We build special machines to order for state passport centres, each line for a single customer.
The next orders need an automatic line that personalises blank passports: it writes the chip, marks the data page, checks it and boxes the closed booklet.

1. Booklets follow ICAO 9303: 125 x 88 mm closed (each ±0.75), 4 to 6.5 mm thick, 35 to 60 g, with an ISO 14443 chip. The data page, of laser-markable polycarbonate, is the first leaf behind the cover.
2. Output is 150 booklets an hour. Writing a chip takes up to 6 minutes, and marking a page up to 30 seconds.
3. Part of the image is marked with the beam up to 30° either side of square, leaning along the page's 125 mm side.
4. Every marked page is inspected, and rejects are kept apart. Good booklets come out closed and turned end for end. An operator should be needed only every 50 minutes.
5. Room: 6.5 m long and 2.4 m deep, including item 8. Total mass is at most 2,000 kg. Everything comes in through a door 1.6 m wide and 2.1 m high.
6. On site: 3 x 400 V, 16 A, for a running load of 4 kW; air at 6 bar; a 90 mm extraction pipe above the line, 2.75 m from the floor, drawing 120 m³/h.
7. Laser class 1 outside the line (IEC 60825-1). EU machinery rules apply, with ISO 13855 where hands reach in to load.
8. The customer's PC (178 x 400 x 435 mm), monitor, keyboard and two printers (450 x 340 x 290 mm each) stand at the loading end, and a service monitor near the other. They must not block service access.
9. We expect six lines a year, at a selling price of up to EUR 400,000.
10. Our shop mills, turns, routes, saws, welds and assembles. Local suppliers cast, mould, print, grind, cut gears, bend tube, work sheet, coat, and make circuit boards.

---

**What 24 seconds a booklet demands**

At 150 an hour, a booklet leaves every 24 s. Six minutes of chip writing means 360/24 = 15 booklets being written at once. Marking takes 30 s, so one laser is too slow and two are needed.

1. **A row of small axes, not a robot arm.** An arm would handle each booklet about eight times, from magazine to box. That leaves 3 s a move, before any page is turned. I use belts with a simple station for each task: feed, write, open, mark, inspect, close, turn, box.

2. **Four cells.** The loading end, chip racks, laser bays and output are separate frames of slotted aluminium profile, screwed together. The deepest is 1,375 mm, which passes the door. Aluminium also helps the mass limit. Eighteen levelling feet carry the line.

**Keeping a booklet moving**

3. **Four belt conveyors, 1,100 mm above the floor.** Two T5 belts run under the booklet, and a third carries the opened cover where needed. Between the first two conveyors the shafts are 50 mm apart. Half a booklet is 62.5 mm, so it reaches the next belt before it tips.
   - The 1.2 N·m stepper drives 2:1. At stall, 2.4 N·m / 15.9 mm = 151 N, shared by two belts. With 30 N of tension that is about 105 N each, against 120 N for the belts' pin joints.
   - The pin joints let an old belt draw in the new one, so the conveyor stays in place.

4. **Magazine and feeder.** Six stacks of 38 hold 228 booklets, or 13.7 kg at 60 g. A hook on an air cylinder pulls out the lowest through a gate that adjusts from 3.5 to 8.5 mm. A full stack weighs 38 x 0.06 x 9.81 = 22 N, and the cylinder gives about 100 N.

**Fifteen chips at once**

5. **Two racks.** One rack of six shelves, two booklets to a shelf, has 12 places and falls short. Two racks give 24. The shelves are acetal, because metal between antenna and chip would screen the field.

6. **A lift for each rack.** A fork clamps two booklets by their spines and reaches 200 mm from track to shelf. The top shelf needs 411 mm of the 550 mm lift.
   - A 10 mm lead at 3,000 rpm gives 500 mm/s.
   - The 1.3 N·m servo gives 2π x 1.3 x 0.9 / 0.01 = 735 N. The moving parts weigh an estimated 3.8 kg, or 37 N. Speed and the built-in brake settle this motor, not force.

**Opening a passport**

7. **Cup and blade.** A suction cup lifts the cover about 20 mm, and a pointed blade swings it over. A second pass turns the data page. A finger holds the other pages down. The resting blade is 7.1 mm above the belts, only 0.6 mm over the thickest booklet.

8. **One swivel unit, three uses.** Opener, closer and turner share the same 3:1 belt-driven shaft. At the turner, a small turntable presses the closed booklet against two rubber pads, which turn it by 180°.

**Marking at 30°**

9. **Tilt the page, about a line in its own plane.** The marked window is 117 mm long, so its ends move 58.5 x sin 30° = 29 mm up and down. A fixed-focus head would blur there. A bought focus unit covers ±35 mm, enough for the 29 mm and the lens's own 3 mm.
   - The tilting parts weigh under 1.5 kg, centred within 40 mm of the axis: at most 0.6 N·m. The geared motor is rated at 3 N·m.

10. **Take the page out of the track.** Marking on the belts would leave an opening at each end of the laser housing. Instead, a nest slides 250 mm through one gate, and a shutter closes behind it with 20 mm of overlap at each side. Two platens press the open booklet up against a mask, which fixes its height.
    - A nest that is out leaves 100 mm between shafts, too far for a booklet to cross. The lasers are therefore loaded as a pair, every 48 s. Marking takes 30 s, leaving 18 s for handling.

11. **Lens and page on the same posts.** Each laser bay's four 90 x 90 posts carry both the laser bridge and the bearers under the nest's deck.

12. **Two barriers to the beam.** Inside is a black steel shroud on a foam seal. Around it are bay panels with certified windows. Switches on shutter and hatch must both agree before that laser fires.

13. **Inspection.** A camera bay follows each laser. There the rail over the page laps it by only 5 mm, clear of the machine-readable lines, which begin 7.25 mm from the edge.

**Hands at the loading end**

14. **Light curtain, slow magazine.** The curtain stands 125 mm from the magazine. Curtain, controller and brake take 8 + 12 + 15 ms, and stopping from 200 mm/s about 22 ms. At 2 mm/ms, those 57 ms need 114 mm. At 300 mm/s the need would be about 136 mm, so 200 it stays.

**Boxes, desks and cables**

15. **Five boxes of 40, one for rejects.** A spring floor sinks as booklets arrive. An interlocked end door gives access.

16. **Two trolleys.** The printers need 900 mm side by side and have 1,034 mm between the legs. Castors let the trolleys roll clear of the doors.

17. **Leads.** Most run through a trough in the rack cell to one cabinet. Nest leads roll in loops inside the shroud, and the laser fibre bends no tighter than 80 mm. Holding valves keep clamps and platens shut when air is dumped.

**Making six a year**

The price and volume rule out tooling, so parts are cut from stock and shared between stations.

- Frames: 6063 profile, sawn square, with M8 threads tapped in the cores.
- Decks, slides and brackets: 6061 plate, laser-cut, or routed with rounded inside corners.
- Nests and tilt blocks: milled in two set-ups.
- Shrouds, laser doors and booklet rails: laser-cut steel or stainless sheet, folded to one 2 mm inside radius.
- Shafts: stainless 303. Conveyor shafts stay at bar size between turned journals.
- Guard panes: routed polycarbonate. Three are bent hot.
- Beds: acetal, with loose screw holes in the side plates because it expands more than aluminium.
- Boxes: sintered PA12. Thirty a year would not repay a mould.
- Trolleys: welded square tube. Ducts: sawn PVC.
- Bought: motors, cylinders, rails, ball screws, lasers, scan heads, cameras, readers, controls and safety parts.

**Assembly and service**

1. Build and join the first three frames, with their decks and bay posts.
2. Fit the nests, then the conveyors. The masks follow, because they reach over the conveyors.
3. Add the output cell, openers, turner and magazine.
4. Fit racks, lifts and cabinet.
5. Lower each laser head with its shroud onto the seal.
6. Fit ducts, guards and trolleys, then wire and pipe.

For cleaning, a 200 x 400 mm hatch on four thumb screws opens to the lens. The laser source comes out through the back.

**Check against the brief**

The model doesn't yet show the changes required below: it still lacks the roof over the loading end and the arm for the service monitor, and still has the far trolley.

1. Booklet range: to be tested, above all the 0.6 mm under the blade.
2. 150 an hour: to be tested. The opener, the first lift and one side of the second share one conveyor, which is the main risk. Chip places: met, 24 for 15.
3. Marking at ±30°: met for travel and focus, 32 of 35 mm. Image quality is to be tested.
4. Inspection, separate rejects and turning: provided, to be tested. Fifty minutes: the four good boxes last 160/150 h = 64 min. Thin booklets are to be tested, as a full stack of 4 mm, 35 g ones ends only about 1 mm below the belts. Loading and box changes stop the line.
5. Length: met, 5,867 mm. Depth: met, about 2,135 mm with castors swung out. Mass: estimated at 1,530 kg, to be weighed. Door: met, at 1,417 mm wide over the rack door's handle and 1,880 mm high, with cabinet and overhead ducts off. Conveyors that bridge cells also come off, and leads must be pulled back, which costs time on site.
6. Power: to be tested. Lasers, servos and supplies total 3.04 kW, leaving about 1 kW for office equipment. Extraction: to be tested; 60 m³/h a nozzle gives 9 m/s.
7. Class 1: to be tested, especially the brush round the nest's rail and belt. Stopping distance: to be tested, with 11 mm in hand. Reaching over: missed. The loading end has no roof, and a long arm can pass over the curtain at 1,720 mm. Before release, a fixed clear roof must carry on from the one over the lifts, cover the loading end and come down to the curtain's upper edge, with any gaps that remain checked against ISO 13857.
8. Office equipment: all of it has a place. Service access: missed, as the far trolley stands before the second laser's door and must be rolled aside first. Before release, the service monitor must hang on an arm from the output cell's front, clear of the laser doors, and the far trolley be left out.
9. Price: not costed. The shared slides, swivels and cylinders, the stock profile and the absence of tooling serve it.

design.py (build123d, millimetres) builds the pieces and their assembly, and ends with product, the parts list, where each made piece names the folder of its shop programs. Part 1 of 7:

FILE: design.py
"""Passport personalisation line: feed, write the chip, open, engrave, inspect, close, turn, box.

x runs along the line toward the input, y to the back. The origin lies under the rack cell's front left corner.
"""
import functools
import math
from collections import namedtuple

from build123d import *


# ---------------------------------------------------------------- stock and standards
T1, T2, T3, T6, T8, T10, T13, T16, T19, T25 = 1.52, 1.9, 3.04, 6.35, 7.94, 9.53, 12.7, 15.88, 19.05, 25.4  # sheet and plate
Metric = namedtuple("Metric", "pitch drill clear loose sunk head key")
METRIC = {
    3: Metric(0.5, 2.5, 3.4, 3.6, 6.5, 5.5, 2.5),
    4: Metric(0.7, 3.3, 4.5, 5, 8, 7, 3),
    5: Metric(0.8, 4.2, 5.5, 6.5, 10, 8.5, 4),
    6: Metric(1, 5, 6.6, 8, 11, 10, 5),
    8: Metric(1.25, 6.8, 9, 10, 14, 13, 6),
    12: Metric(1.75, 10.2, 13.5, 14.5, 20, 18, 10),
}
Bearing = namedtuple("Bearing", "bore outside width shoulder")
B6000, B6001, B6002 = Bearing(10, 26, 8, 15.1), Bearing(12, 28, 8, 17.1), Bearing(15, 32, 9, 20.4)
SEAT_PLAY, JOURNAL_TIGHT, RETAINER = 0.01, 0.01, 4.5  # H7 seats and k6 journals; two washers so far from a seat hold its outer rings in
BOOK_LONG, BOOK_WIDE, BOOK_THICK = 125, 88, 6.5  # closed ID-3 booklet
BOOK_PLAY = 1  # a side, in guides and pockets

# slotted profile 45, slot 10
P, H = 45, 22.5
SLOT, LIP, SLOT_ROOM, SLOT_DEEP, SLOT_FLOOR = 10, 4.5, 20.5, 14, 13.4
PANE_WASHER = 1.6
CORE, CORNER, PROFILE_WALL, CORNER_VOID, MIDDLE_VOID = METRIC[8].drill, 3, 2, 7.5, 25
SLIM, WIDE, HEAVY = (1, 1), (2, 1), (2, 2)  # cells of 45 across the section
CAP = 4  # end caps
PANE, STOUT_PANE, PANE_GAP, BLOCK_FACE, BLOCK_NUT = 5, 8, 3, 12, 15  # panes lie on blocks that clip into the slots

# ---------------------------------------------------------------- the cells
SILL, FRAME_TOP, GUARD_TOP = 55, 910, 1800
DEPTH = 1375
SETBACK = 250  # of the end station and the far section
RACK_X, END_X, LASER_X, FAR_X = 1430, 2780, -2290, -2900  # where the cells end
DECK = FRAME_TOP + T16
LOW_TOP, FAR_SHELF, FAR_TOP = 600, 700, 1780
LOW_DECK, FAR_DECK = LOW_TOP + T16, FAR_SHELF + T16
FOOT_INSET, FOOT_PLATE_T, FOOT_PLATE_HOLES = 70, 12, 84
MULLION_X, REAR_MULLION_X = 1140, 1080
DOOR_GAP = 5
DOOR_W, DOOR_H = MULLION_X - P - 2 * DOOR_GAP, GUARD_TOP - P - FRAME_TOP - 2 * DOOR_GAP
DOOR_HINGES, DOOR_HANDLE_Z, DOOR_SWITCH_Z, DOOR_OPEN, HANDLE_H = (940, 1715), 1150, 1610, 120, 42
OUTPUT_DOOR_HINGES, OUTPUT_SWITCH_Z = (780, 1565), 1400  # a door in the far end, to change the boxes
RESET_X = 2560
RACK_BEARERS, END_BEARERS, FAR_BEARERS = (180, 680, 1230), (1580, 1990), (-2780, -2420)
RACK_MID_Z, RACK_SERVICE_Y = 592, 300
SADDLE_X = (680, 1345)
EARTH_X = (-2420, -140, 1200, 1580)  # a lug on each cell's rear sill
CABLE_WAY, LARGE_WAY = 20, 50  # holes for cable bushes; an M12 plug passes the smaller
LANE_Y, LANES, LANE_PITCH, TROUGH_W, TROUGH_H = 1175, 12, 9, 130, 70  # the cables' way along the line
INNER_X, INNER_Y, INNER_TOP = (375, 1385), 140, 1720  # the portal inside the rack cell
STAND_AT, STAND_TOP = (235, 450), 1680
SIDE_POST_Y, SIDE_POST_TOP, SIDE_RAIL_Z = 735, 1660, 1620
CABINET_X, CABINET_Y, CABINET_H, CABINET_WALL = (1135, 1995), (1053, 1328), 550, 1.5
WORKTOP_X, WORKTOP_LIP, CAP_RAIL_X = (2200, 2925), 10, 2880
WORKTOP = FRAME_TOP + P + T25
CURTAIN_POST_X, CURTAIN_Z, CURTAIN_LONG, STOP_Z = 2648, 1050, 670, 1110
GUARD_BOSS, GUARD_BULGE, GUARD_BEND, GUARD_SILL_H = 2, 85, 10, 50  # the rear guard goes round the magazine's travel
REAR_GUARD_X, REAR_GUARD_Z = (CABINET_X[1] + GUARD_BOSS, CURTAIN_POST_X - 19), (DECK + 2, GUARD_TOP - P)
WING_REACH, WING_Z, WING_SCREWS = 90, (CURTAIN_Z - 10, GUARD_TOP - P), (1220, 1460, 1700)  # clear guards lap both curtain bars
TIE_BLOCK_Z, TIE_BLOCK_EYE = (1130, 1610), 10  # they hold the rear curtain bar's lead
CABINET_POST_X, CABINET_POST_TOP, CABINET_TOP = 1585, 1770, DECK + CABINET_H
CABINET_PANE_X, CABINET_PANE_LEG, POST_SOLE_Y = (CABINET_POST_X + H + PANE_GAP, REAR_GUARD_X[0]), 60, (-240, H)
ROOF_RAILS = (P + H, REAR_MULLION_X - H)
ROOF_X, ROOF_Y, ROOF_PLAY = (0, REAR_MULLION_X + P), (10, DEPTH), 4  # a clear roof over the lifts
GABLE_LOW, GABLE_LEG, GABLE_SCREWS = 1574, 158, (1630, 1730)  # a clear guard from that roof down onto the first bay's lid
NARROW_BLOCK_X, RETURN_BLOCK_Y = 1320, 145  # panel blocks under the top rails
RETURN_SPACER = H - BLOCK_FACE - PANE
BAY_W, BAY_PITCH, BAY_FIRST, BAY_FRONT, BAY_BACK, BAY_TOP = 525, 535, -410, 60, 1330, 1570
BAY_X = [BAY_FIRST - k * BAY_PITCH for k in range(4)]  # laser, camera, laser, camera
BAY_CLEAR, BAY_BEAM = BAY_W - 4 * P, BAY_TOP - 2 * P
BAY_SILL_Z, BAY_DOOR_Z, BAY_DOOR_HINGES, BAY_KNOB_Z, BAY_HEADER_Z = 765, 742, (865, 1405), 832, 1440
TIE_PLATE_W = 140
LOW_LEGS = (-170, -730, -1160, -1800)
TRUNK_Z, TRUNK_W, TRUNK_H, TRUNK_LONG = 350, 40, 60, 2180
PIPE, PIPE_WALL, RISER, RISER_WALL = 110, 3, 90, 3
DROP_OFF, DROP_Y, HEADER_Y, HEADER_Z, RISER_X, RISER_TOP = -50, 135, 305, 1935, -650, 2750
FITTING, SOCKET, FITTING_WALL = 84, 24, 4  # from a fitting's middle to its mouth; depth of its sockets
PIPE_STOP = FITTING - SOCKET
ARM_Y, ARM_OFF, ARM_POSTS, ARM_TIE_Y = (180, 1250), 130, (250, 1150), 430
BOX_W, BOX_D, BOX_H = 410, 450, 390

# ---------------------------------------------------------------- trolleys
TROLLEY_W, TROLLEY_D, TROLLEY_TOP, BOARD, BOARD_LIP = 1110, 490, 920, 25, 12
TUBE, TUBE_WALL, TUBE_CORNER, CLEAT, RIVET_HOLE = 38.1, 3.175, 4, 70, 9
CASTOR_D, CASTOR_H, CASTOR_TRAIL, PLUG_H = 90, 110, 30, 35
SIDE_RAIL_TOP, SHELF_TOP, SHELF_FRONT, SHELF_D = 185, 240, 175, 250
TROLLEY_AWAY, STRIP_X = 500, 750
TROLLEYS = ((1670, -618), (-2330, -610))  # front left corners of their frames
PRINTER_W, PRINTER_D, PRINTER_H, PRINTER_PANEL = 450, 340, 290, 95
PC_W, PC_D, PC_H, PC_Y = 178, 400, 435, 25
PC_GUARD, PC_GUARD_TAIL, PC_GUARD_SCREWS = (190, 112), (450, 65), (25, 225, 425)  # length and height of its high and its low part
SCREEN_W, SCREEN_H, SCREEN_Z, BEZEL, CHIN, MONITOR_X, MONITOR_Y = 400, 330, 45, 14, 24, (378, 740), 365

# ---------------------------------------------------------------- the track and its stations
TRACK_Y, TRACK_Z = 850, 1100
MOTOR, MOTOR_LONG, MOTOR_HOLES, MOTOR_PILOT, MOTOR_SHAFT, MOTOR_STUB, MOTOR_FLANGE = 56.4, 76, 47.14, 38.1, 8, 35, 5  # NEMA 23
MOTOR_SET, GEARED_LONG = 3, 165  # each way in its slots, to tension its belt; its length with gearbox and brake
MINI_LONG, MINI_DEEP, MINI_STROKE, MINI_PLATE, MINI_HOLES, MINI_PLATE_HOLES = 27, 15, 10, 6.5, (17.5, 23.5), (4.25, 11.25)  # guided mini cylinder
CUP_STROKE = 25  # of the longer one
MINI_FOOT, MINI_FOOT_T, MINI_FOOT_SCREWS, MINI_LEG, MINI_LEG_HOLE = 33, 6, (19, 28), 11, 17  # its angle bracket
SHAFT_BAR = 15.875  # bright bar, 5/8 inch
Pulley = namedtuple("Pulley", "pitch teeth bore hub flanged")
HUB, PULLEY_FLANGE, PULLEY_FACE, BELT_WIDE, BELT_THICK = 8, 1.2, 12, 10, 1
BELT_MIDDLE = HUB + PULLEY_FLANGE + PULLEY_FACE / 2
TRACK_PULLEY, MOTOR_PULLEY, SHAFT_PULLEY = Pulley(5, 20, SHAFT_BAR, 28, False), Pulley(5, 20, 8, 20, True), Pulley(5, 40, 12, 26, True)
SWIVEL_PINION, SWIVEL_WHEEL = Pulley(2, 20, 8, 18, True), Pulley(2, 60, 12, 26, True)
RAIL_W, RAIL_H, RAIL_PITCH, RAIL_SEAT = 15, 15, 60, 9.7  # size 15 profile rail
CARRIAGE_L, CARRIAGE_W, CARRIAGE_H, CARRIAGE_HOLES = 62, 34, 28, 26
BUFFER_L, BUFFER_H = 16, 22

# conveyors
LONG_RUN, SHORT_RUN, NEST_GAP, RUN_GAP = 1300.5, 970.4, 100, 50  # with the track belts stretched to about 30 N
RUN_STARTS = (BAY_X[0] + NEST_GAP / 2 + LONG_RUN + RUN_GAP, BAY_X[0] + NEST_GAP / 2, BAY_X[2] + NEST_GAP / 2, BAY_X[2] - NEST_GAP / 2 - SHORT_RUN)
BELT_Y, COVER_BELT_Y, SIDE_FRONT, SIDE_REAR = 28, 116, -60, 148
TAKE_UP, TAKE_UP_SCREWS, TAKE_UP_Z = 2, (45, 75), -8  # the idler shaft's blocks slide so far each way
AXLE_DROP = 16.5  # from the belts' backs to the shafts
SIDE_UP, SIDE_DOWN, SIDE_END = 16, 18, 18
LEG_X, LEG_W, LEG_SCREWS, RUN_MOTOR_Z = 155, 90, 40, -80
LEG_H = TRACK_Z - AXLE_DROP - DECK - T13
RUN_FOOT_X, RUN_FOOT_EAR, RUN_FOOT_SCREW = (-35, LEG_W / 2), 22, 36
BED_TOP, BED_END, BED_GROOVE, SHAFT_PLAY = SIDE_UP, 22, 1.8, 0.5
GUIDE_LONG, GUIDE_W, GUIDE_SCREWS, COVER_RAIL_W, FLARE, FLARE_ANGLE = 340, 14, 240, 30, 15, 20
CAMERA_RAIL_W = 21  # it laps the page by 5; the machine-readable lines begin 7.25 from the edge (ICAO 9303, TD3)
JOINT_TEETH, TOOTH_H, JOINT_PIN = 8, 1.2, 0.6  # of a track belt's pinned joint
BARRIER_Y, BARRIER_EYE = -14, 20  # the light barriers look up through the beds
BARRIERS = ((50,), (50, 460, 560, 690, 910, 1170), (35,), (35, 325))  # at each exit, opener, cover lifter, pick place and closer
APRON_LAP, APRON_TOP, APRON_SCREWS = 12, -27, (-60, -120)
ROLLER_D, ROLLER_GAP, ROLLER_FACE, ROLLER_SCREWS = 30, 2, 80, (24, 16)

# belt slides
NEST_STROKE, POSITIONER_STROKE = 250, 500
NEST_POSES = (NEST_STROKE / 2, -NEST_STROKE / 2)  # one under its laser, one in the track
NEST_PULLEYS, POSITIONER_PULLEYS, POSITIONER_SPAN = 340, 600, 200
SLIDE_BELT_Y, SLIDE_EDGES, CLAMP_Y, CLAMP_SCREWS = 50, (-34, 84), 27, 18
TABLE_Z = T10 + CARRIAGE_H
TABLE_TOP = TABLE_Z + T13
LOAD_HOLES = (250, 90)

# tilting nests
TILT, PAGE_Z, TILT_BLOCK_W, TILT_TAIL = 30, TRACK_Z + 10, 56, 42  # the tilt axis lies in the clamped page
GEAR, GEAR_LONG, GEAR_HOLES, GEAR_PILOT = 42, 100, 31, 22  # NEMA 17 with its planetary gear
TRUNNION_D, TRUNNION_HEAD, TRUNNION_NECK, TRUNNION_HOLES = 31.75, 10, 2, 22
NEST_W, NEST_RIM, NEST_DEEP, NEST_PLAY, MASK_LAP = 60, 10, 19, 2, 4
NEST_EDGES = (-BOOK_WIDE / 2 - NEST_PLAY, 1.5 * BOOK_WIDE + NEST_PLAY)
NEST_FRONT, NEST_REAR, PLATEN_Y, RAM_WINDOW = NEST_EDGES[0] - NEST_RIM, NEST_EDGES[1] + NEST_RIM, (-1, BOOK_WIDE + 1), (24, 22)
TILT_FACE = NEST_FRONT - T13 - TRUNNION_HEAD - TRUNNION_NECK
TILT_LEAD, LOOP_BEND, BESIDE_BLOCK = 50, 25, -38  # the tilt motor's lead leaves so far from its face; the other two pass beside the tilt block
LOOP_X, LOOP_PITCH, LOOP_Z, LOOP_DROP_Y = -70, 12, (DECK + LOOP_BEND, DECK + 3 * LOOP_BEND), 560  # all three roll beside the slide, inside the shroud
LOOP_TURN_Y = TILT_FACE - T25 - TILT_LEAD  # where they leave the slide's width: 50 short of the gate with the nest out
HANGER_Y, TABLE_TAIL, HANGER_SCREWS = LOOP_TURN_Y - LOOP_BEND - 3, 25, (-22, -6)
MASK_WINDOWS = [(s * BOOK_WIDE / 2, BOOK_LONG - 2 * MASK_LAP, BOOK_WIDE - 2 * MASK_LAP, 4) for s in (-1, 1)]  # y, length, width and radius
LASER_Y, LENS_D, LENS_DROP, CAMERA_OFF, CAMERA_LENS = TRACK_Y + BOOK_WIDE - NEST_STROKE, 90, 80, 90, 34  # over the data page
SOURCE_D, ISOLATOR_LONG, VALVES, VALVE_PITCH = 480, 220, 10, 28
HEAD_BACK, BEAM_Z, FOCUS_LONG = 70, 42, 100  # the focus unit stands in the beam behind the scan head
BRIDGE_W, BRIDGE_Y, BRIDGE_SCREWS = 430, (-470, 190), 560

# laser housings: deck, shroud and bridge, with a shutter over the nest's gate and a hatch behind the bay's door
SEAL_W, SEAL_T, SEAL_SQUEEZE = 15, 6, 2
SHROUD_W, SHROUD_Y, SHROUD_LOW, SHROUD_LAP = 280, (225, TRACK_Y - NEST_STROKE + NEST_REAR + 3.5), DECK + SEAL_T - SEAL_SQUEEZE, 24
SHROUD_H, SHROUD_SCREWS = BAY_BEAM - T13 - SHROUD_LOW, 380
GATE_NECK, GATE_HEAD, GATE_Z = 45, 86, (TRACK_Z - 3, TRACK_Z + 37)  # half widths for the tilt block with its leads, and for the mask
GATE_BELT, GATE_BASE = (70, DECK + 34), (SLIDE_EDGES[1] + 1, DECK + T10 + 0.5)  # its corners over the slide's belt and base
SHUTTER_LAP, SHUTTER_GAP, SHUTTER_FOOT, SHUTTER_DRIVE_Z = 20, 1, T10 + 1.5, 1205
SHUTTER_HALF, SHUTTER_Y, SHUTTER_BRACKET_H = GATE_HEAD + SHUTTER_LAP, SHROUD_Y[1] + SHUTTER_GAP + T6, 315
BRUSH_H, BRUSH_T, BRUSH_SCREWS = 60, 5, 140
HATCH_WAY, HATCH_LAP, HATCH_RISE, HATCH_SCREWS, CLINCH_HOLE = (200, 400), (25, 15), 30, 280, 6.4
LOUVRE, LOUVRE_DEEP, LOUVRE_HOLE, LOUVRE_SCREWS, LOUVRE_RISE = 150, 45, 70, 134, 100
CODED_GAP, CODED_FOOT, CODED_HOLES = 2, 7, ((23, -11), (23, 11))  # small safety switches
FUME_D, FUME_WALL, FUME_STOP, FUME_SOCKET, FUME_Z = 50.8, 1.5, 28, 18, 1530  # 2 inch vacuum tube, ASTM F2158
NOZZLE_X, NOZZLE_Z, NOZZLE_MITRE, NOZZLE_SCREWS = -110, PAGE_Z + 30, 45, 76
FLANGE_W, FLANGE_T, FLANGE_SCREWS = 136, 4, 110  # of the duct, on the lid
TRACK_NOTCH_Y, TRACK_NOTCH_Z = (TRACK_Y - 75, TRACK_Y + 163), TRACK_Z + 18  # in the bays' side panels

# swivels
SWIVEL_CENTRES, SWIVEL_POST, SWIVEL_NOSE, SWIVEL_W, SWIVEL_RISE = 190, 255, 20, 72, 33
COLLAR, SPACER, CRANK, CRANK_BORE, CRANK_TIP = 4, 4, 50, 10, 3.7
BLADE_D, BLADE_LONG, BLADE_POINT = 7.938, 100, 20  # bright bar, 5/16 inch
OPENER_X, CLOSER_X, TURNER_X, TURNER_HEADING = -5, -2230, -2400, -55
OPENER_DIP, CLOSER_DIP = 26, 48  # of the cranks at rest; the opener's blade then lies 7.1 over the belts
OPENER_SWING, CLOSER_SWING, TURNER_SWING = 236, 246, 180  # each turns the cover, or the booklet, by 180
CUP_H, CUP_STUD, CUP_BARB, CUP_SET, CUP_OFF = 22, 20, 6, 6, 21
CUP_DROP = MINI_PLATE + T8 + CUP_SET + CUP_H  # from a cylinder's end to its cup's lip, which strokes to 1 over the belts
PAD_D, PAD_H, PAD_STUD, PAD_SPAN, PAD_GAP = 15, 15, 8, 25, 12  # the turner's rubber pads, and their height over the belts
TURNER_SEAT = TRACK_Z + PAD_GAP + PAD_H + T10 + COLLAR
TURNTABLE_D, TURNTABLE_T, TURNTABLE_H, TURNTABLE_WELL = 38.1, 4, 26.5, 41  # it waits flush with the bed, between the belts
TURNTABLE_SEAT, TURNTABLE_FLOOR, TURNTABLE_SCREWS = 36, 4, (27, 43)
EXIT_GUIDE_X, EXIT_GUIDE_W, EXIT_GUIDE_SCREWS, EXIT_RELIEF = (-116, 180), 15, (-70, 135), 3  # from the turner's shaft
LIFTER_X, LIFTER_Y, LIFTER_AXIS_Z = OPENER_X + 185, -28, 76  # its stand ends 18 short of the booklets that the first lift carries
STAND_W, STAND_FOOT, LIFTER_STAND_H, CLAMP_STAND_H = 40, -30, 118, 88  # upright plates on a conveyor's front side
PAGE_CLAMP_X, FINGER_TIP, FINGER_HEEL = (OPENER_X + 105, -2120), -36, 22

# lifts and racks
LIFT_X, LIFT_Y, LIFT_STROKE, FORK_STROKE = (440, 920), 1145, 550, 200
LIFT_POSES, LIFT_LOOP_Z = (255, 100), 1480
LIFT_W, LIFT_H, LIFT_RAILS, LIFT_SCREW_Y, LIFT_LEAD = 200, 845, 140, -75, 10
SERVO, SERVO_LONG, SERVO_CIRCLE, SERVO_PILOT, SERVO_SHAFT, SERVO_FLANGE, ADAPTER_D, ADAPTER_LONG = 60, 150, 70, 50, 14, 8, 88.9, 60
SPIGOT_D, SPIGOT_PLAY, SPIGOT_LONG = 60, 0.04, 6  # centres the adapter in the lift's foot
LIFT_HEAD_W, LIFT_HEAD_REACH = 90, 25 - LIFT_SCREW_Y
SERVO_SOCKETS = (-70, -125)  # power and encoder
NUT_D, NUT_LONG, NUT_FLANGE, NUT_FLANGE_T, NUT_CIRCLE = 28, 57, 48, 10, 38  # ball nut 16 x 10
FORK_SLIDE_L, FORK_SLIDE_H, FORK_TABLE, FORK_REACH, FORK_SPAN, FORK_HOLES = 300, 35, 62, 115, 220, 36
FORK_RISE, JAW_TIP, JAW_THROAT, JAW_BACK, JAW_END, JAW_TONGUE, JAW_OPEN, JAW_SCREWS = 22, 36.5, 46, 57, 86, 3, 10.5, (66, 79)  # from the booklet's middle
JAW_SINK, JAW_POCKET_W, JAW_POCKET_Y, JAW_POCKET_DEEP = 0.5, 16, (35, 63), 5
CARRIER_H, HOSES_X, HOSE_PITCH = 95, -140.5, 9
RACK_W, RACK_D, RACK_TOP, SHELF_FIRST, SHELF_PITCH, SHELVES, DADO = 450, 120, 1575, 1118, 78, 6, 3
ANTENNA_L, ANTENNA_W, ANTENNA_T, ANTENNA_HOLES, ANTENNA_CORNER = 110, 70, 1.6, 98, 2

# input and output
STACKS, STACK_PITCH, MAGAZINE_X, MAGAZINE_TOP, MAGAZINE_POSE = 6, 100, (2320, 2595), 1710, 50
HOLDER_BAR, STACK_H, GATE_GAP, HOOK_GROOVE, HOOK_DEEP, STACK_POST = 20, 280, 7.5, 14, 8.5, 12.7
GATE_SCREWS, GATE_SET = (50, 250), (-4, 1)
FEED_STROKE, FEEDER_X, FEEDER_L, FEEDER_H, FEEDER_RODS, FEEDER_PLATE = 150, 2085, 220, 24, 32, 10
HOOK_BASE, HOOK_SCREWS = 16, (30, 41)
STANDOFF_D, STANDOFF_H = 19.05, TRACK_Z - T13 - WORKTOP - TABLE_TOP
BOXES, BOX_PITCH, BOXES_X, BOXES_POSE, BIN_L, BIN_W, BIN_WALL, BIN_SEAT = 5, 104, -2591, -40, 140, 100, 3, 4
BIN_Z = FAR_DECK + TABLE_TOP + T16 - BIN_SEAT
BIN_H, BIN_SILL, FLOOR_TOP = (TRACK_Z + above - BIN_Z for above in (15, -10, -15))  # its rim, the rim on the belts' side, and its sprung floor
FLOOR_TRAVEL, FLOOR_PLAY, FLOOR_STOP, FLOOR_NUT, STACK_SPRING_D, STACK_SPRING_WIRE = 40 * BOOK_THICK, 0.5, 8, 4.5, 62, 2
FLOOR_H = FLOOR_TOP - BIN_WALL - FLOOR_TRAVEL


# ---------------------------------------------------------------- registers and helpers
PIECES, PLACES, HOLES = {}, {}, {}
BODIES = {"frame": []}
JOINS, JOINTS, COUPLES, DRIVES, TOOLS, STOPS, SPRINGS, CABLES = [], [], [], [], [], [], [], []
RIGHT, LEFT, BACK, FRONT, UP, DOWN = (Vector(v) for v in ((1, 0, 0), (-1, 0, 0), (0, 1, 0), (0, -1, 0), (0, 0, 1), (0, 0, -1)))
ON_BASE, UNDER = (Align.CENTER, Align.CENTER, Align.MIN), (Align.CENTER, Align.CENTER, Align.MAX)
CUT = Mode.SUBTRACT
BOTH = (-1, 1)
EXTRUDED, ALUMINIUM, BLACK_ALUMINIUM = ("aluminium 6063-T6", "aluminium"), ("aluminium 6061-T6", "aluminium"), ("aluminium 6061-T6", "black anodised aluminium")
CLEAR, SMOKED, ACETAL = ("PC", "clear"), ("PC", "brown clear"), ("acetal (POM)", "white plastic")
STAINLESS, SHAFT_STEEL = ("stainless steel 304", "stainless steel"), ("stainless steel 303", "stainless steel")
BLACK_SHEET = ("steel DC01", "black paint")
PALE_SHEET, GREY_TUBE, PVC = ("steel DC01", "#d5c8b8 paint"), ("mild steel S235", "#b0a69c paint"), ("PVC", "white plastic")


def piece(name, entry):
    def listing(shape):
        PIECES[name] = entry(shape)
        return functools.cache(functools.wraps(shape)(lambda: screw_holes(shape(), name)))
    return listing


def made(name, material, finish, folder=None):
    """Lists a piece that the shop makes, and gives it its screw holes."""
    return piece(name, lambda shape: {"folder": folder or shape.__name__.removeprefix("make_"), "material": material, "finish": finish})


def bought(name, what, finish=None, material=None, grams=None, **more):
    """Lists a standard part, or a piece of a unit that is sold as such."""
    return piece(name, lambda shape: {k: v for k, v in dict(bought=what, finish=finish, material=material, grams=grams, **more).items() if v})


def thread(d, start, end, male=False, pitch=None):
    return {"male": male, "d": d, "pitch": pitch or METRIC[d].pitch, "from": list(start), "to": list(end)}


def listed(v):
    return [round(c, 4) + 0 for c in v]


def grid(across, along, z=0, centre=(0, 0)):
    """The corners of a rectangle of holes."""
    return [Vector(centre[0] + x, centre[1] + y, z) for x in sorted({-across / 2, across / 2}) for y in sorted({-along / 2, along / 2})]


def polar(radius, degrees, z=0):
    return Vector(radius * math.cos(math.radians(degrees)), radius * math.sin(math.radians(degrees)), z)


def at(point, z=UP, x=None):
    """The place at a point, with a piece's z and x along the given ways."""
    return Plane(origin=point, z_dir=z, x_dir=x or (BACK if abs(z.X) > 0.9 else RIGHT)).location


def piece_of(copy):
    return copy.rpartition("-")[0]


def place_of(copy):
    return PLACES[piece_of(copy)][int(copy.rpartition("-")[2]) - 1]


def block(x0, x1, y0, y1, z0, z1, radius=0, about=Axis.Z, mode=Mode.ADD):
    """A box between its faces, with the edges along one axis rounded."""
    box = Solid.make_box(x1 - x0, y1 - y0, z1 - z0, Plane((x0, y0, z0)))
    add(box.fillet(radius, box.edges().filter_by(about)) if radius else box, mode=mode)


def rod(d, start, way, length, mode=Mode.ADD):
    """A cylinder from a point along a way."""
    add(Solid.make_cylinder(d / 2, length, Plane(origin=start, z_dir=way)), mode=mode)


def turned(*outline, mode=Mode.ADD):
    """Revolves an outline of (diameter, z) about z."""
    with BuildSketch(Plane.XZ) as half:
        Polygon(*[(d / 2, z) for d, z in outline], align=None)
    revolve(half.sketch, axis=Axis.Z, mode=mode)


def hexagon(across, z, amount, mode=Mode.ADD):
    with BuildSketch(Plane.XY.offset(z)) as flats:
        RegularPolygon(across / 2, 6, major_radius=False)
    extrude(flats.sketch, amount=amount, mode=mode)


def bore(d, point, top, depth, lead=0.4):
    """A seat from the top face down, with a lead-in."""
    rod(d, (*point, top), DOWN, depth, CUT)
    add(Solid.make_cone(d / 2, d / 2 + lead, lead, Plane((*point, top - lead))), mode=CUT)


def bearing_seat(size, point, top, count=1, end_play=0):
    """A seat whose shoulder touches the outer ring only."""
    bore(size.outside + SEAT_PLAY, point, top, count * size.width + end_play)
    rod(size.outside - 4, (*point, top), DOWN, top, CUT)


def motor_slots(x, y, thick):
    """Slots along x for a stepper's pilot and its four screws."""
    with BuildSketch(mode=Mode.PRIVATE) as slots:
        for point, width in ((Vector(x, y), MOTOR_PILOT + 0.2), *((p, METRIC[5].clear) for p in grid(MOTOR_HOLES, MOTOR_HOLES, centre=(x, y)))):
            with Locations(point):
                SlotCenterToCenter(2 * MOTOR_SET, width)
    extrude(slots.sketch, amount=thick, mode=CUT)


def screw_holes(part, name):
    """A piece's hole series: a clearance hole, counterbore or tapped hole for each screw that the assembly puts in it."""
    drills = []
    for kind, d, point, way, depth in HOLES.get(name, ()):
        axis = Plane(origin=point, z_dir=way)
        if kind == "pilot":
            drills.append(Solid.make_cylinder(d / 2, depth, axis))
        elif kind == "tapped":
            size = METRIC[d]
            drilled = depth + 4 * size.pitch
            beyond = drilled + 0.3 * d + 1.5
            if part.is_inside(axis.from_local_coords((0.35 * d, 0.35 * d, beyond))):  # blind: the tap drill goes on past the thread
                drills += [Solid.make_cylinder(d / 2, depth + 2 * size.pitch, axis), Solid.make_cylinder(size.drill / 2, drilled, axis)]
            else:
                drills.append(Solid.make_cylinder(d / 2, beyond, axis))
        else:
            drills.append(Solid.make_cylinder(getattr(METRIC[d], kind) / 2, depth, axis))
    return part.cut(*drills) if drills else part


class Bench:
    """A unit that is built in its own coordinates, step by step. It records places, bodies, screw holes and the order."""

    def __init__(self, name=None, place=Location(), body="frame"):
        self.name, self.place, self.body, self.steps = name, place, body, []

    def aside(self, name, place=Location(), body=None):
        return Bench(f"{self.name} {name}" if self.name else name, self.place * place, body or self.body)

    def in_place(self, place, body=None):
        """Other coordinates for steps that are done on this unit itself."""
        bench = Bench(self.name, self.place * place, body or self.body)
        bench.steps = self.steps
        return bench

    def point(self, p):
        return listed((self.place * Location(Vector(p))).position)

    def way(self, v):
        return listed((self.place * Location(Vector(v))).position - self.place.position)

    def copy(self, name, place, body=None):
        PLACES.setdefault(name, []).append(self.place * (place if isinstance(place, Location) else Location(Vector(place))))
        copy = f"{name}-{len(PLACES[name])}"
        BODIES.setdefault(body or self.body, []).append(copy)
        return copy

    def step(self, names, way, travel, **more):
        self.steps.append({"put": list(names), "from": self.way(way), "travel": travel, **more})
        return names

    def detour(self, *moves):
        """Gives the last step a way of several moves, from its place outward."""
        self.steps[-1] = {"put": self.steps[-1]["put"], "path": [self.way(move) for move in moves]}

    def put(self, name, place, way=UP, travel=100, body=None):
        return self.step([self.copy(name, place, body)], way, travel)[0]

    def put_all(self, name, places, way=UP, travel=100, body=None):
        return self.step([self.copy(name, place, body) for place in places], way, travel)

    def put_unit(self, names, place, way=UP, travel=100, moving=None):
        """The pieces of one bought unit, in one step; the last belongs to the moving body, if there is one."""
        return self.step([self.copy(name, place, moving if name == names[-1] else None) for name in names], way, travel)

    def put_belt(self, name, place):
        copy = self.copy(name, place)
        self.steps.append({"put": [copy], "in_place": "wound"})
        return copy

    def quarter_turn(self, name, point, out, along, body=None):
        """A hammer nut or panel block drops into a slot and locks by a quarter turn."""
        copy = self.copy(name, at(point, out, along), body)
        return self.step([copy], out, 30, turn={"at": self.point(point), "axis": self.way(out), "angle": 90})[0]

    def fit(self, unit, way=UP, travel=100):
        """Sets a unit that was built aside into this one."""
        self.steps += [{"group": unit.name, "steps": unit.steps}, {"put": ["@" + unit.name], "from": self.way(way), "travel": travel}]

    def hole(self, copy, kind, d, point, way, depth):
        local = Plane(place_of(copy).inverse() * self.place * at(point, way))
        entry = (kind, d, tuple(listed(local.origin)), tuple(listed(local.z_dir)), round(depth, 2))
        if entry not in HOLES.setdefault(piece_of(copy), []):
            HOLES[piece_of(copy)].append(entry)

    def screws(self, d, length, points, way, through=(), into=None, sunk=0, kind="Cap screw", fit="clear", body=None):
        """Screws whose heads bear at the points and whose shanks go along way, through some copies into a last one."""
        for point in points:
            for copy in through:
                self.hole(copy, fit, d, point, way, length)
            if sunk == SLOT_DEEP:  # the head passes the lips, and bears on the slot's floor
                self.hole(through[0], "pilot", METRIC[d].sunk, Vector(point) - way * sunk, way, LIP + 1)
            elif sunk:
                self.hole(through[0], "sunk", d, point, -way, sunk)
            if into:
                self.hole(into, "tapped", d, point, way, length)
        return self.put_all(f"{kind} M{d}x{length}", [at(p, -way) for p in points], -way, length + sunk + 5, body)

    def bolts(self, d, length, points, way, grip, through, nut_name, **more):
        """Screws through a grip, each with a nut."""
        self.screws(d, length, points, way, through, **more)
        self.put_all(nut_name, [at(Vector(p) + way * grip, way) for p in points], way, length - grip + 3)

    def slot_nuts(self, d, points, out, along):
        for point in points:
            self.quarter_turn(f"Hammer nut M{d}", Vector(point) - out * LIP, out, along)

    def slot_screws(self, d, points, out, grip, through, **more):
        """Screws through a grip into the hammer nuts under the points; they end short of the slot's floor."""
        length = next(n for n in (12, 16, 20, 25, 30, 35, 40, 45, 50, 70) if n >= grip + 8.5)
        return self.screws(d, length, [Vector(p) + out * grip for p in points], -out, through, **more)

    def mount(self, names, place, points, out, along, grip, d=6, **more):
        """Fastens a piece, or a bought unit by its first piece, to a profile's slot."""
        self.slot_nuts(d, points, out, along)
        unit = self.put_unit(names, place, out, 60)
        self.slot_screws(d, points, out, grip, unit[:1], **more)
        return unit[0]

    def pane_washers(self, points, out):
        """Large washers that spread a screw's load on a pane; returns the places of the heads."""
        self.put_all("Pane washer", [at(p, out) for p in points], out, 10)
        return [Vector(p) + out * PANE_WASHER for p in points]

    def mount_pane(self, name, place, come, travel, points, out, along, thick=STOUT_PANE):
        """Fastens a pane flat on a profile's face."""
        self.slot_nuts(6, points, out, along)
        pane = self.put(name, place, come, travel)
        self.pane_washers([Vector(p) + out * thick for p in points], out)
        self.slot_screws(6, points, out, thick + PANE_WASHER, [pane], kind="Button screw", fit="loose")
        return pane

    def strut(self, name, start, way, come=None, wide=None):
        return self.put(name, at(start, way, wide), come or way, 100)

    def butt(self, rail, *posts, cores=None):
        """Screws a profile's end to the side of others: M8 from the floor of the far slot into its tapped cores."""
        here = self.place.inverse()
        frame, (cells, length) = Plane(here * place_of(rail)), STRUTS[piece_of(rail)]
        high = frame.to_local_coords(Plane(here * place_of(posts[0])).origin).Z > length / 2
        out, thick = frame.z_dir * (1 if high else -1), 0
        for post in posts:
            side, (nx, ny) = Plane(here * place_of(post)), STRUTS[piece_of(post)][0]
            thick += P * round(nx * abs(side.x_dir.dot(out)) + ny * abs(side.y_dir.dot(out)))
        points = [frame.from_local_coords(c + UP * length * high) + out * (thick - SLOT_DEEP) for k, c in enumerate(cores_of(cells)) if not cores or k in cores]
        self.screws(8, {P: 50, 2 * P: 100}[thick], points, -out, posts, rail, sunk=SLOT_DEEP)

    def between(self, name, start, way, first, second, come, wide=None, cores=None):
        """Slides a profile in between two others, and screws both its ends."""
        rail = self.strut(name, start, way, come, wide)
        for post in (first, second):
            self.butt(rail, post, cores=cores)
        return rail

    def stand(self, post, plate, thick, cores=None, sunk=0):
        """Screws an upright profile to the plate under it, from below."""
        frame = Plane(self.place.inverse() * place_of(post))
        points = [frame.from_local_coords(c) - UP * (thick - sunk) for k, c in enumerate(cores_of(STRUTS[piece_of(post)][0])) if not cores or k in cores]
        self.screws(8, 35 if thick - sunk > 8 else 25, points, UP, [plate], post, sunk=sunk)

    def cap(self, strut, high=True):
        frame, (cells, length) = Plane(self.place.inverse() * place_of(strut)), STRUTS[piece_of(strut)]
        out = frame.z_dir * (1 if high else -1)
        cap = self.put("Heavy cap" if cells == HEAVY else "End cap", at(frame.origin + frame.z_dir * length * high, out, frame.x_dir), out, 20)
        JOINS.append([cap, strut, "press"])

    def panel_block(self, foot, inward, out, member, thick):
        """A block in a member's slot; returns the place of its screw."""
        JOINS.append([self.quarter_turn("Panel block", foot, inward, inward.cross(out)), member, "clamp"])
        return foot + inward * BLOCK_NUT + out * (BLOCK_FACE + thick)

    def panel_blocks(self, name, centre, out, **members):
        """The blocks for a pane in the opening round centre, and the places of its screws. left, right, top, bottom: the profiles that take them."""
        width, height, thick = PANES[name]
        centre, across, points = Vector(centre), UP.cross(out), []
        for side, member in members.items():
            inward, reach, span = {"left": (across, width, height), "right": (-across, width, height), "top": (DOWN, height, width), "bottom": (UP, height, width)}[side]
            points += [self.panel_block(centre - inward * reach / 2 + inward.cross(out) * s * round(span * 0.06) * 5, inward, out, member, thick) for s in BOTH]
        return points

    def glaze(self, name, centre, out, more=(), **members):
        points = [*self.panel_blocks(name, centre, out, **members), *more]
        pane = self.put(name, at(Vector(centre) + out * BLOCK_FACE, out, UP.cross(out)), out, 30)
        self.screws(6, 16, points, -out, [pane], kind="Button screw", fit="loose")
        return pane

    def joint(self, name, kind, point, axis, span=None, **more):
        JOINTS.append({"name": name, "type": kind, "on": self.body, "moves": name, "at": self.point(point), "axis": self.way(axis), **({"range": list(span)} if span else {}), **more})

    def bush(self, copy, point, kind="Cable bush"):
        """A hole for cables at a point of a plate's underside, with a rubber bush."""
        out, thick = Plane(place_of(copy)).z_dir, {"Worktop": T25, "Far upper pane": PANE, "End panel": T2}.get(piece_of(copy), T16)
        self.hole(copy, "pilot", LARGE_WAY if kind == "Large cable bush" else CABLE_WAY, point, out, T25)
        JOINS.append([self.put(kind, at(point + out * thick, out), out, 16), copy, "press"])

    def cable(self, d, route, through=(), bush="Cable bush", bend=0, moving=(), finish="black rubber"):
        """Straight runs between a route's corners, with a bush in each plate under through. moving: the bodies that carry its first corners."""
        bodies = [*moving, *["frame"] * len(route)][:len(route)]
        runs = [b - a for a, b in zip(route, route[1:])]
        stops = [(bodies[0], route[0], runs[0])]
        for k, (before, after) in enumerate(zip(runs, runs[1:]), 1):
            room = min(before.length / (1 if k == 1 else 2), after.length / (1 if k == len(runs) - 1 else 2)) - 0.5
            reach = min(max(bend, 4 * d) * math.tan(math.radians(before.get_angle(after)) / 2), room)
            if reach > 1:
                stops += [(bodies[k], route[k] - before.normalized() * reach, before), (bodies[k], route[k] + after.normalized() * reach, after)]
        stops.append((bodies[-1], route[-1], runs[-1]))
        CABLES.append({"d": d, "finish": finish, "through": [[on_body, self.point(p), self.way(v.normalized())] for on_body, p, v in stops]})
        for copy in through:
            heights = [Plane(place_of(copy)).to_local_coords(p).Z for p in route]
            k = next(k for k in range(len(runs)) if heights[k] * heights[k + 1] < 0)
            self.bush(copy, route[k] + runs[k] * heights[k] / (heights[k] - heights[k + 1]), bush)


class Route(list):
    """The corners of a cable's way."""

    def to(self, x=None, y=None, z=None):
        corner = Vector(*(old if new is None else new for old, new in zip(self[-1], (x, y, z))))
        return self if corner == self[-1] else Route([*self, corner])

    def by(self, move):
        return Route([*self, self[-1] + move])


def copies(name, shape):
    return [place * shape for place in PLACES[name]]


# ---------------------------------------------------------------- fasteners and standard parts
def cap_screw(d, length):
    size, tip = METRIC[d], 0.6 * METRIC[d].pitch
    with BuildPart() as screw:
        turned((0, -length), (d - 2 * tip, -length), (d, tip - length), (d, 0), (size.head, 0), (size.head, 0.9 * d), (size.head - 0.2 * d, d), (0, d))
        hexagon(size.key, d, -0.55 * d, CUT)
    return screw.part


def button_screw(d, length):
    head, tall, key = {4: (7.6, 2.2, 2.5), 5: (9.5, 2.75, 3), 6: (10.5, 3.3, 4)}[d]
    with BuildPart() as screw:
        turned((0, -length), (d - 1, -length), (d, 0.5 - length), (d, 0), (head, 0), (head, 0.2 * tall), (0.82 * head, 0.7 * tall), (0.5 * head, tall), (0, tall))
        hexagon(key, tall, -0.6 * tall, CUT)
    return screw.part


def set_screw(d, length):
    with BuildPart() as screw:
        turned((0, -length), (d - 1, -length), (d, 0.5 - length), (d, 0), (0, 0))
        hexagon(d / 2, 0, -2.3, CUT)
    return screw.part


def nut(d, across, tall):
    with BuildPart() as hexagon_nut:
        hexagon(across, 0, tall)
        rod(d, (0, 0, 0), UP, tall, CUT)
    return hexagon_nut.part


def hammer_nut(d):
    """For slot 10: its shoulders bear under the lips at z = 0, and the slot runs along x."""
    with BuildPart() as hammer:
        with BuildSketch(Plane.YZ):
            Polygon((-9.75, 0), (-9.75, -3.5), (-7.25, -6), (7.25, -6), (9.75, -3.5), (9.75, 0), align=None)
        extrude(amount=4.9, both=True)
        with BuildSketch() as plan:
            Rectangle(9.8, 19.5)
            fillet([v for v in plan.vertices() if v.X * v.Y > 0], 4.4)
        extrude(amount=-6, mode=Mode.INTERSECT)
        rod(9.8, (0, 0, 0), UP, 2.5)
        Cylinder(d / 2, 20, mode=CUT)
    return hammer.part


def ring(inside, outside, width):
    with BuildPart() as plain:
        turned((inside, 0), (outside, 0), (outside, width), (inside, width))
    return plain.part


def race(seat, edge, width):
    """A bearing's ring, with the edges of its seat broken."""
    broken = seat + math.copysign(0.6, edge - seat)
    with BuildPart() as one:
        turned((edge, 0), (broken, 0), (seat, 0.3), (seat, width - 0.3), (broken, width), (edge, width))
    return one.part


def inner_ring(size):
    return race(size.bore, size.shoulder, size.width)


def outer_ring(size):
    return race(size.outside, size.shoulder + 0.5, size.width)


@bought("Button screw M4x8", "ISO7380 M4x8")
def make_button_screw_m4x8():
    return button_screw(4, 8)


@bought("Button screw M4x10", "ISO7380 M4x10")
def make_button_screw_m4x10():
    return button_screw(4, 10)


@bought("Button screw M4x12", "ISO7380 M4x12")
def make_button_screw_m4x12():
    return button_screw(4, 12)


@bought("Button screw M4x16", "ISO7380 M4x16")
def make_button_screw_m4x16():
    return button_screw(4, 16)


@bought("Button screw M4x20", "ISO7380 M4x20")
def make_button_screw_m4x20():
    return button_screw(4, 20)


@bought("Button screw M5x8", "ISO7380 M5x8")
def make_button_screw_m5x8():
    return button_screw(5, 8)


@bought("Button screw M6x12", "ISO7380 M6x12")
def make_button_screw_m6x12():
    return button_screw(6, 12)


@bought("Button screw M6x16", "ISO7380 M6x16")
def make_button_screw_m6x16():
    return button_screw(6, 16)


@bought("Button screw M6x20", "ISO7380 M6x20")
def make_button_screw_m6x20():
    return button_screw(6, 20)


@bought("Button screw M6x25", "ISO7380 M6x25")
def make_button_screw_m6x25():
    return button_screw(6, 25)


@bought("Cap screw M3x8", "ISO4762 M3x8")
def make_cap_screw_m3x8():
    return cap_screw(3, 8)


@bought("Cap screw M3x12", "ISO4762 M3x12")
def make_cap_screw_m3x12():
    return cap_screw(3, 12)


@bought("Cap screw M3x16", "ISO4762 M3x16")
def make_cap_screw_m3x16():
    return cap_screw(3, 16)


@bought("Cap screw M3x25", "ISO4762 M3x25")
def make_cap_screw_m3x25():
    return cap_screw(3, 25)


@bought("Cap screw M4x12", "ISO4762 M4x12")
def make_cap_screw_m4x12():
    return cap_screw(4, 12)


@bought("Cap screw M4x16", "ISO4762 M4x16")
def make_cap_screw_m4x16():
    return cap_screw(4, 16)


@bought("Cap screw M4x20", "ISO4762 M4x20")
def make_cap_screw_m4x20():
    return cap_screw(4, 20)


@bought("Cap screw M4x25", "ISO4762 M4x25")
def make_cap_screw_m4x25():
    return cap_screw(4, 25)


@bought("Cap screw M4x30", "ISO4762 M4x30")
def make_cap_screw_m4x30():
    return cap_screw(4, 30)


@bought("Cap screw M5x12", "ISO4762 M5x12")
def make_cap_screw_m5x12():
    return cap_screw(5, 12)


@bought("Cap screw M5x16", "ISO4762 M5x16")
def make_cap_screw_m5x16():
    return cap_screw(5, 16)


@bought("Cap screw M5x20", "ISO4762 M5x20")
def make_cap_screw_m5x20():
    return cap_screw(5, 20)


@bought("Cap screw M5x25", "ISO4762 M5x25")
def make_cap_screw_m5x25():
    return cap_screw(5, 25)


@bought("Cap screw M5x30", "ISO4762 M5x30")
def make_cap_screw_m5x30():
    return cap_screw(5, 30)


@bought("Cap screw M5x80", "ISO4762 M5x80")
def make_cap_screw_m5x80():
    return cap_screw(5, 80)


@bought("Cap screw M6x12", "ISO4762 M6x12")
def make_cap_screw_m6x12():
    return cap_screw(6, 12)


@bought("Cap screw M6x16", "ISO4762 M6x16")
def make_cap_screw_m6x16():
    return cap_screw(6, 16)


@bought("Cap screw M6x20", "ISO4762 M6x20")
def make_cap_screw_m6x20():
    return cap_screw(6, 20)


@bought("Cap screw M6x25", "ISO4762 M6x25")
def make_cap_screw_m6x25():
    return cap_screw(6, 25)


@bought("Cap screw M6x35", "ISO4762 M6x35")
def make_cap_screw_m6x35():
    return cap_screw(6, 35)


@bought("Cap screw M8x16", "ISO4762 M8x16")
def make_cap_screw_m8x16():
    return cap_screw(8, 16)


@bought("Cap screw M8x25", "ISO4762 M8x25")
def make_cap_screw_m8x25():
    return cap_screw(8, 25)


@bought("Cap screw M8x30", "ISO4762 M8x30")
def make_cap_screw_m8x30():
    return cap_screw(8, 30)


@bought("Cap screw M8x35", "ISO4762 M8x35")
def make_cap_screw_m8x35():
    return cap_screw(8, 35)


@bought("Cap screw M8x40", "ISO4762 M8x40")
def make_cap_screw_m8x40():
    return cap_screw(8, 40)


@bought("Cap screw M8x50", "ISO4762 M8x50")
def make_cap_screw_m8x50():
    return cap_screw(8, 50)


@bought("Cap screw M8x100", "ISO4762 M8x100")
def make_cap_screw_m8x100():
    return cap_screw(8, 100)


@bought("Hex screw M5x25", "ISO4017 M5x25")
def make_hex_screw_m5x25():
    with BuildPart() as screw:
        turned((0, -25), (3.8, -25), (5, -24.4), (5, 0), (0, 0))
        hexagon(8, 0, 3.5)
    return screw.part


@bought("Thumb screw M5x8", "knurled thumb screw M5 x 8, with collar, head 20 x 11.5, DIN 464", "zinc steel", "steel", 15, threads=[thread(5, (0, 0, 0), (0, 0, -8), male=True)])
def make_thumb_screw_m5x8():
    # Drawn without its knurl
    with BuildPart() as screw:
        turned((0, -8), (4, -8), (5, -7.5), (5, 0), (10, 0), (10, 7.5), (19, 7.5), (20, 8), (20, 11), (19, 11.5), (0, 11.5))
    return screw.part


@bought("Clinch nut M5", "CLINCH M5")
def make_clinch_nut_m5():
    with BuildPart() as clinch_nut:
        turned((5, -0.9), (CLINCH_HOLE, -0.9), (CLINCH_HOLE, 0), (8.7, 0), (8.7, 2), (5, 2))
    return clinch_nut.part


@bought("Set screw M4x6, thread lock", "ISO4026 M4x6")
def make_set_screw_m4x6_thread_lock():
    return set_screw(4, 6)


@bought("Set screw M4x12, thread lock", "ISO4026 M4x12")
def make_set_screw_m4x12_thread_lock():
    return set_screw(4, 12)


@bought("Board screw", "TAPPING 4.2x19")
def make_board_screw():
    with BuildPart() as screw:
        turned((0, -19), (4.2, -16), (4.2, 0), (8, 0), (8, 1.8), (5.5, 3.1), (0, 3.1))
    return screw.part


@bought("Nut M6", "ISO4032 M6")
def make_nut_m6():
    return nut(6, 10, 5.2)


@bought("Nut M5", "ISO4032 M5")
def make_nut_m5():
    return nut(5, 8, 4.7)


@bought("Stop nut M4", "ISO10511 M4")
def make_stop_nut_m4():
    with BuildPart() as stop_nut:
        hexagon(7, 0, 3.2)
        rod(6.6, (0, 0, 0), UP, 5)
        rod(4, (0, 0, 0), UP, 5, CUT)
    return stop_nut.part

@bought("Flange nut M5", "serrated flange nut M5, class 8, zinc plated, DIN 6923", "zinc steel", "steel", 2.1, threads=[thread(5, (0, 0, 0), (0, 0, 5))])
def make_flange_nut_m5():
    with BuildPart() as flange_nut:
        turned((0, 0), (11.8, 0), (11.8, 1), (8, 1.8), (0, 1.8))
        hexagon(8, 0, 5)
        rod(5, (0, 0, 0), UP, 5, CUT)
    return flange_nut.part


RIVET_NUT_D = 6  # thread
RIVET_NUT_BODY = 8.9  # body diameter
RIVET_NUT_HEAD = 13  # head diameter
RIVET_NUT_HT = 1.5  # head thickness
RIVET_NUT_L = 18  # whole length before setting
RIVET_NUT_TL = 6.5  # threaded length, at the far end
RIVET_NUT_NECK = 7.2  # bore of the thin-walled neck


@bought("Rivet nut", "blind rivet nut M6, flat head, sheet 3-5.5, steel", "zinc steel", "zinc steel", 4.7, threads=[thread(6, (0, 0, -10), (0, 0, -16.5))])
def make_rivet_nut():
    # Drawn before its neck folds behind the wall
    with BuildPart() as rivet:
        Cylinder(RIVET_NUT_HEAD / 2, RIVET_NUT_HT, align=(Align.CENTER, Align.CENTER, Align.MIN))
        Cylinder(RIVET_NUT_BODY / 2, RIVET_NUT_L - RIVET_NUT_HT, align=(Align.CENTER, Align.CENTER, Align.MAX))
        chamfer(rivet.faces().sort_by(Axis.Z)[0].edges(), 0.4)
        with Locations((0, 0, (RIVET_NUT_HT - RIVET_NUT_L) / 2 - 0.3)):
            with PolarLocations(RIVET_NUT_BODY / 2, 24):  # straight knurl
                Box(0.3, 0.06 * RIVET_NUT_BODY, RIVET_NUT_L - RIVET_NUT_HT - 0.6, mode=Mode.SUBTRACT)
        Cylinder(RIVET_NUT_D / 2, 3 * RIVET_NUT_L, mode=Mode.SUBTRACT)
        with Locations((0, 0, RIVET_NUT_HT - RIVET_NUT_L + RIVET_NUT_TL)):  # the neck that folds
            Cylinder(RIVET_NUT_NECK / 2, RIVET_NUT_L, align=(Align.CENTER, Align.CENTER, Align.MIN), mode=Mode.SUBTRACT)
    return rivet.part


@bought("Retaining washer", "large washer ISO7093 M4, 12 x 1, zinc steel", "zinc steel", "mild steel", 0.77)
def make_retaining_washer():
    return ring(4.3, 12, 1)


@bought("Pane washer", "large washer ISO7093 M6, 18 x 1.6, zinc steel", "zinc steel", "mild steel", 2.8)
def make_pane_washer():
    return ring(6.4, 18, PANE_WASHER)


@bought("Pane spacer", "polyamide spacer 6.4 x 16 x 5.5", "black plastic", "PA6", 1)
def make_pane_spacer():
    return ring(6.4, 16, RETURN_SPACER)


def cable_bush(d):
    with BuildPart() as sleeve:
        turned((d - 4, -14), (d - 1, -14), (d + 0.4, -12), (d + 0.4, 0), (d + 3, 0), (d + 3, 1.5), (d - 2, 1.5), (d - 4, 0.5))
    return sleeve.part


@bought("Cable bush", "rubber cable bush for a 20 mm hole, bore 16, 14 long", "black rubber", "rubber", 2)
def make_cable_bush():
    return cable_bush(CABLE_WAY)


@bought("Large cable bush", "rubber cable bush for a 50 mm hole, bore 46, 14 long", "black rubber", "rubber", 6)
def make_large_cable_bush():
    return cable_bush(LARGE_WAY)


@bought("Membrane grommet", "black rubber membrane grommet for a 20 mm hole, closes on leads of 4 to 7", "black rubber", "rubber", 2.5)
def make_membrane_grommet():
    sleeve = cable_bush(CABLE_WAY)
    with BuildPart() as grommet:
        add(sleeve)
        turned((7, -1), (CABLE_WAY - 2, -1), (CABLE_WAY - 2, 0), (7, 0))
    return grommet.part


@bought("Cable tie block", "cable tie block for profile 45, M6", "black plastic", "PA6", 8)
def make_cable_tie_block():
    with BuildPart() as holder:
        block(-12, 12, -12, 12, 0, TIE_BLOCK_EYE + 6, 3, Axis.X)
        block(0, 28, -9, 9, 0, 3, 3)
        rod(7, (-12, 0, TIE_BLOCK_EYE), RIGHT, 24, CUT)
    return holder.part


@bought("Earth lug", "toothed earthing lug for anodised profile, M6, 6 mm2", "zinc steel", "copper", 9)
def make_earth_lug():
    with BuildPart() as lug:
        block(-8, 24, -8, 8, 0, 2, 3)
        rod(7, (12, 0, 4.5), RIGHT, 12)
    return lug.part


@bought("Foot nut", "ISO4035 M12")
def make_foot_nut():
    return nut(12, 18, 6)


@bought("Hammer nut M6", "hammer nut for profile 45, slot 10, M6, steel", "zinc steel", "mild steel", 7, threads=[thread(6, (0, 0, 2.5), (0, 0, -6))])
def make_hammer_nut_m6():
    return hammer_nut(6)


@bought("Hammer nut M8", "hammer nut for profile 45, slot 10, M8, steel", "zinc steel", "mild steel", 6.6, threads=[thread(8, (0, 0, 2.5), (0, 0, -6))])
def make_hammer_nut_m8():
    return hammer_nut(8)


@bought("Panel block", "panel clip block for profile slot 10, quarter-turn foot, M6 nut", "black plastic", "PA6-GF30", 16,
        threads=[thread(6, (0, -BLOCK_FACE, BLOCK_NUT), (0, 4, BLOCK_NUT))])
def make_panel_block():
    with BuildPart() as clip:
        block(-14, 14, -BLOCK_FACE, BLOCK_FACE, 0, 27, 4, Axis.Y)
        rod(SLOT - 0.2, (0, 0, 0), DOWN, LIP)
        block(-4.9, 4.9, -9.5, 9.5, -LIP - 3.5, -LIP, 4)
        rod(6, (0, -BLOCK_FACE, BLOCK_NUT), BACK, 16, CUT)
    return clip.part


def end_cap(cells):
    # Its pin has ribs that crush by 0.3, and is drawn smooth
    with BuildPart() as cap:
        with BuildSketch():
            RectangleRounded(cells[0] * P, cells[1] * P, CORNER)
        extrude(amount=CAP)
        chamfer(cap.edges().group_by(Axis.Z)[-1], 1)
        if cells == HEAVY:
            half = MIDDLE_VOID / 2 + 0.04
            block(-half, half, -half, half, -12, 0, 3)
        else:
            rod(CORE + 0.08, (0, 0, 0), DOWN, 8)
    return cap.part


@bought("End cap", "end cap for profile 45 x 45, ribbed pin", "black plastic", "PA6", 9)
def make_end_cap():
    return end_cap(SLIM)


@bought("Heavy cap", "end cap for profile 90 x 90, ribbed spigot", "black plastic", "PA6", 36)
def make_heavy_cap():
    return end_cap(HEAVY)


FOOT = "machine foot, stud M12 x 60 on a ball-jointed base 60, 500 kg"


@bought("Levelling foot stud", FOOT, "zinc steel", "zinc steel", 78, threads=[thread(12, (0, 0, 28), (0, 0, 88), male=True)])
def make_levelling_foot_stud():
    with BuildPart() as stud:
        turned((0, 4), (14, 4), (14, 12), (9, 15), (9, 21), (12, 21), (12, 87), (10, 88), (0, 88))
        hexagon(17, 21, 7)
    return stud.part


@bought("Levelling foot base", FOOT, "zinc steel", "pa6", 15)
def make_levelling_foot_base():
    with BuildPart() as base:
        turned((0, 0), (60, 0), (60, 4), (27, 12), (23, 15), (9.2, 15), (14.2, 12), (14.2, 4), (0, 4))
    return base.part


@bought("Foot plate", "foot plate for profile 45, thread M12", "zinc steel", "zinc", 400, threads=[thread(12, (0, 0, -FOOT_PLATE_T), (0, 0, 0))])
def make_foot_plate():
    with BuildPart() as sole:
        block(-FOOT_PLATE_HOLES / 2 - 14, FOOT_PLATE_HOLES / 2 + 14, -H, H, -FOOT_PLATE_T, 0, 5)
        rod(12, (0, 0, 0), DOWN, FOOT_PLATE_T, CUT)
    return sole.part


HINGE_LEAF, HINGE_SCREW = 8, H + DOOR_GAP / 2


@bought("Hinge frame leaf", "hinge leaf for profile 45, two knuckles, stop at 120 degrees", "black plastic", "PA6-GF30", 45)
def make_hinge_frame_leaf():
    with BuildPart() as leaf:
        block(-P, -7.5, -HINGE_LEAF, 0, -24, 24, 3, Axis.Y)
        for z in (-24, 8.2):
            rod(14, (0, -HINGE_LEAF, z), UP, 15.8)
            block(-11, 0, -HINGE_LEAF, 0, z, z + 15.8)
            with BuildSketch(Plane((0, -HINGE_LEAF, z))):  # the stop
                Polygon((0, 0), (-16, 0), tuple(polar(16, -DOOR_OPEN))[:2], align=None)
            extrude(amount=15.8, dir=UP)
        rod(5.96, (0, -HINGE_LEAF, -24), UP, 48, CUT)
    return leaf.part


@bought("Hinge door leaf", "hinge leaf for profile 45, one knuckle", "black plastic", "PA6-GF30", 30)
def make_hinge_door_leaf():
    with BuildPart() as leaf:
        block(8.2, P, -HINGE_LEAF, 0, -24, 24, 3, Axis.Y)
        rod(14, (0, -HINGE_LEAF, -8), UP, 16)
        block(0, 11, -HINGE_LEAF, 0, -8, 8)
        rod(6.1, (0, -HINGE_LEAF, -8), UP, 16, CUT)
    return leaf.part


@bought("Hinge pin", "ISO2338 6x45")
def make_hinge_pin():
    with BuildPart() as pin:
        turned((0, 0), (5.2, 0), (6, 1.2), (6, 43.8), (5.2, 45), (0, 45))
    return pin.part


@bought("Door handle", "bow handle 120, polyamide", "black plastic", "PA6-GF30", 50)
def make_door_handle():
    with BuildPart() as handle:
        block(-11, 11, -50, 50, -20, HANDLE_H, 14, Axis.X)
        block(-11, 11, -38, 38, -20, 31, 7, Axis.X, CUT)
        block(-11, 11, -50, 50, -20, 0, mode=CUT)
        for y in (-70, 40):
            block(-11, 11, y, y + 30, 0, 7, 5)
    return handle.part


@bought("Door switch", "coded safety door switch with holding magnet, 24 V, two channels", "black plastic", "PBT-GF30", 140)
def make_door_switch():
    with BuildPart() as switch:
        block(-13, 13, -52, 52, 0, 7, 4)
        block(-13, 13, -32, 32, 0, 26, 3)
    return switch.part


@bought("Door key", "coded actuator with strike plate for a safety door switch", "black plastic", "PBT-GF30", 50)
def make_door_key():
    with BuildPart() as key:
        block(-12, 35, -22, 22, 0, 7, 4)
        block(14, 35, -22, 22, 0, 20, 4)
    return key.part


def coded_case():
    """Its sensing face is x = 0."""
    with BuildPart() as case:
        block(0, 30, -20, 20, 0, CODED_FOOT, 2)
        block(0, 16, -20, 20, 0, 18, 2)
    return case.part


@bought("Housing switch", "coded non-contact safety switch 40 x 30 x 18, 24 V, two channels, off at 8 mm", "#e0c030 plastic", "PBT-GF30", 25)
def make_housing_switch():
    return coded_case()
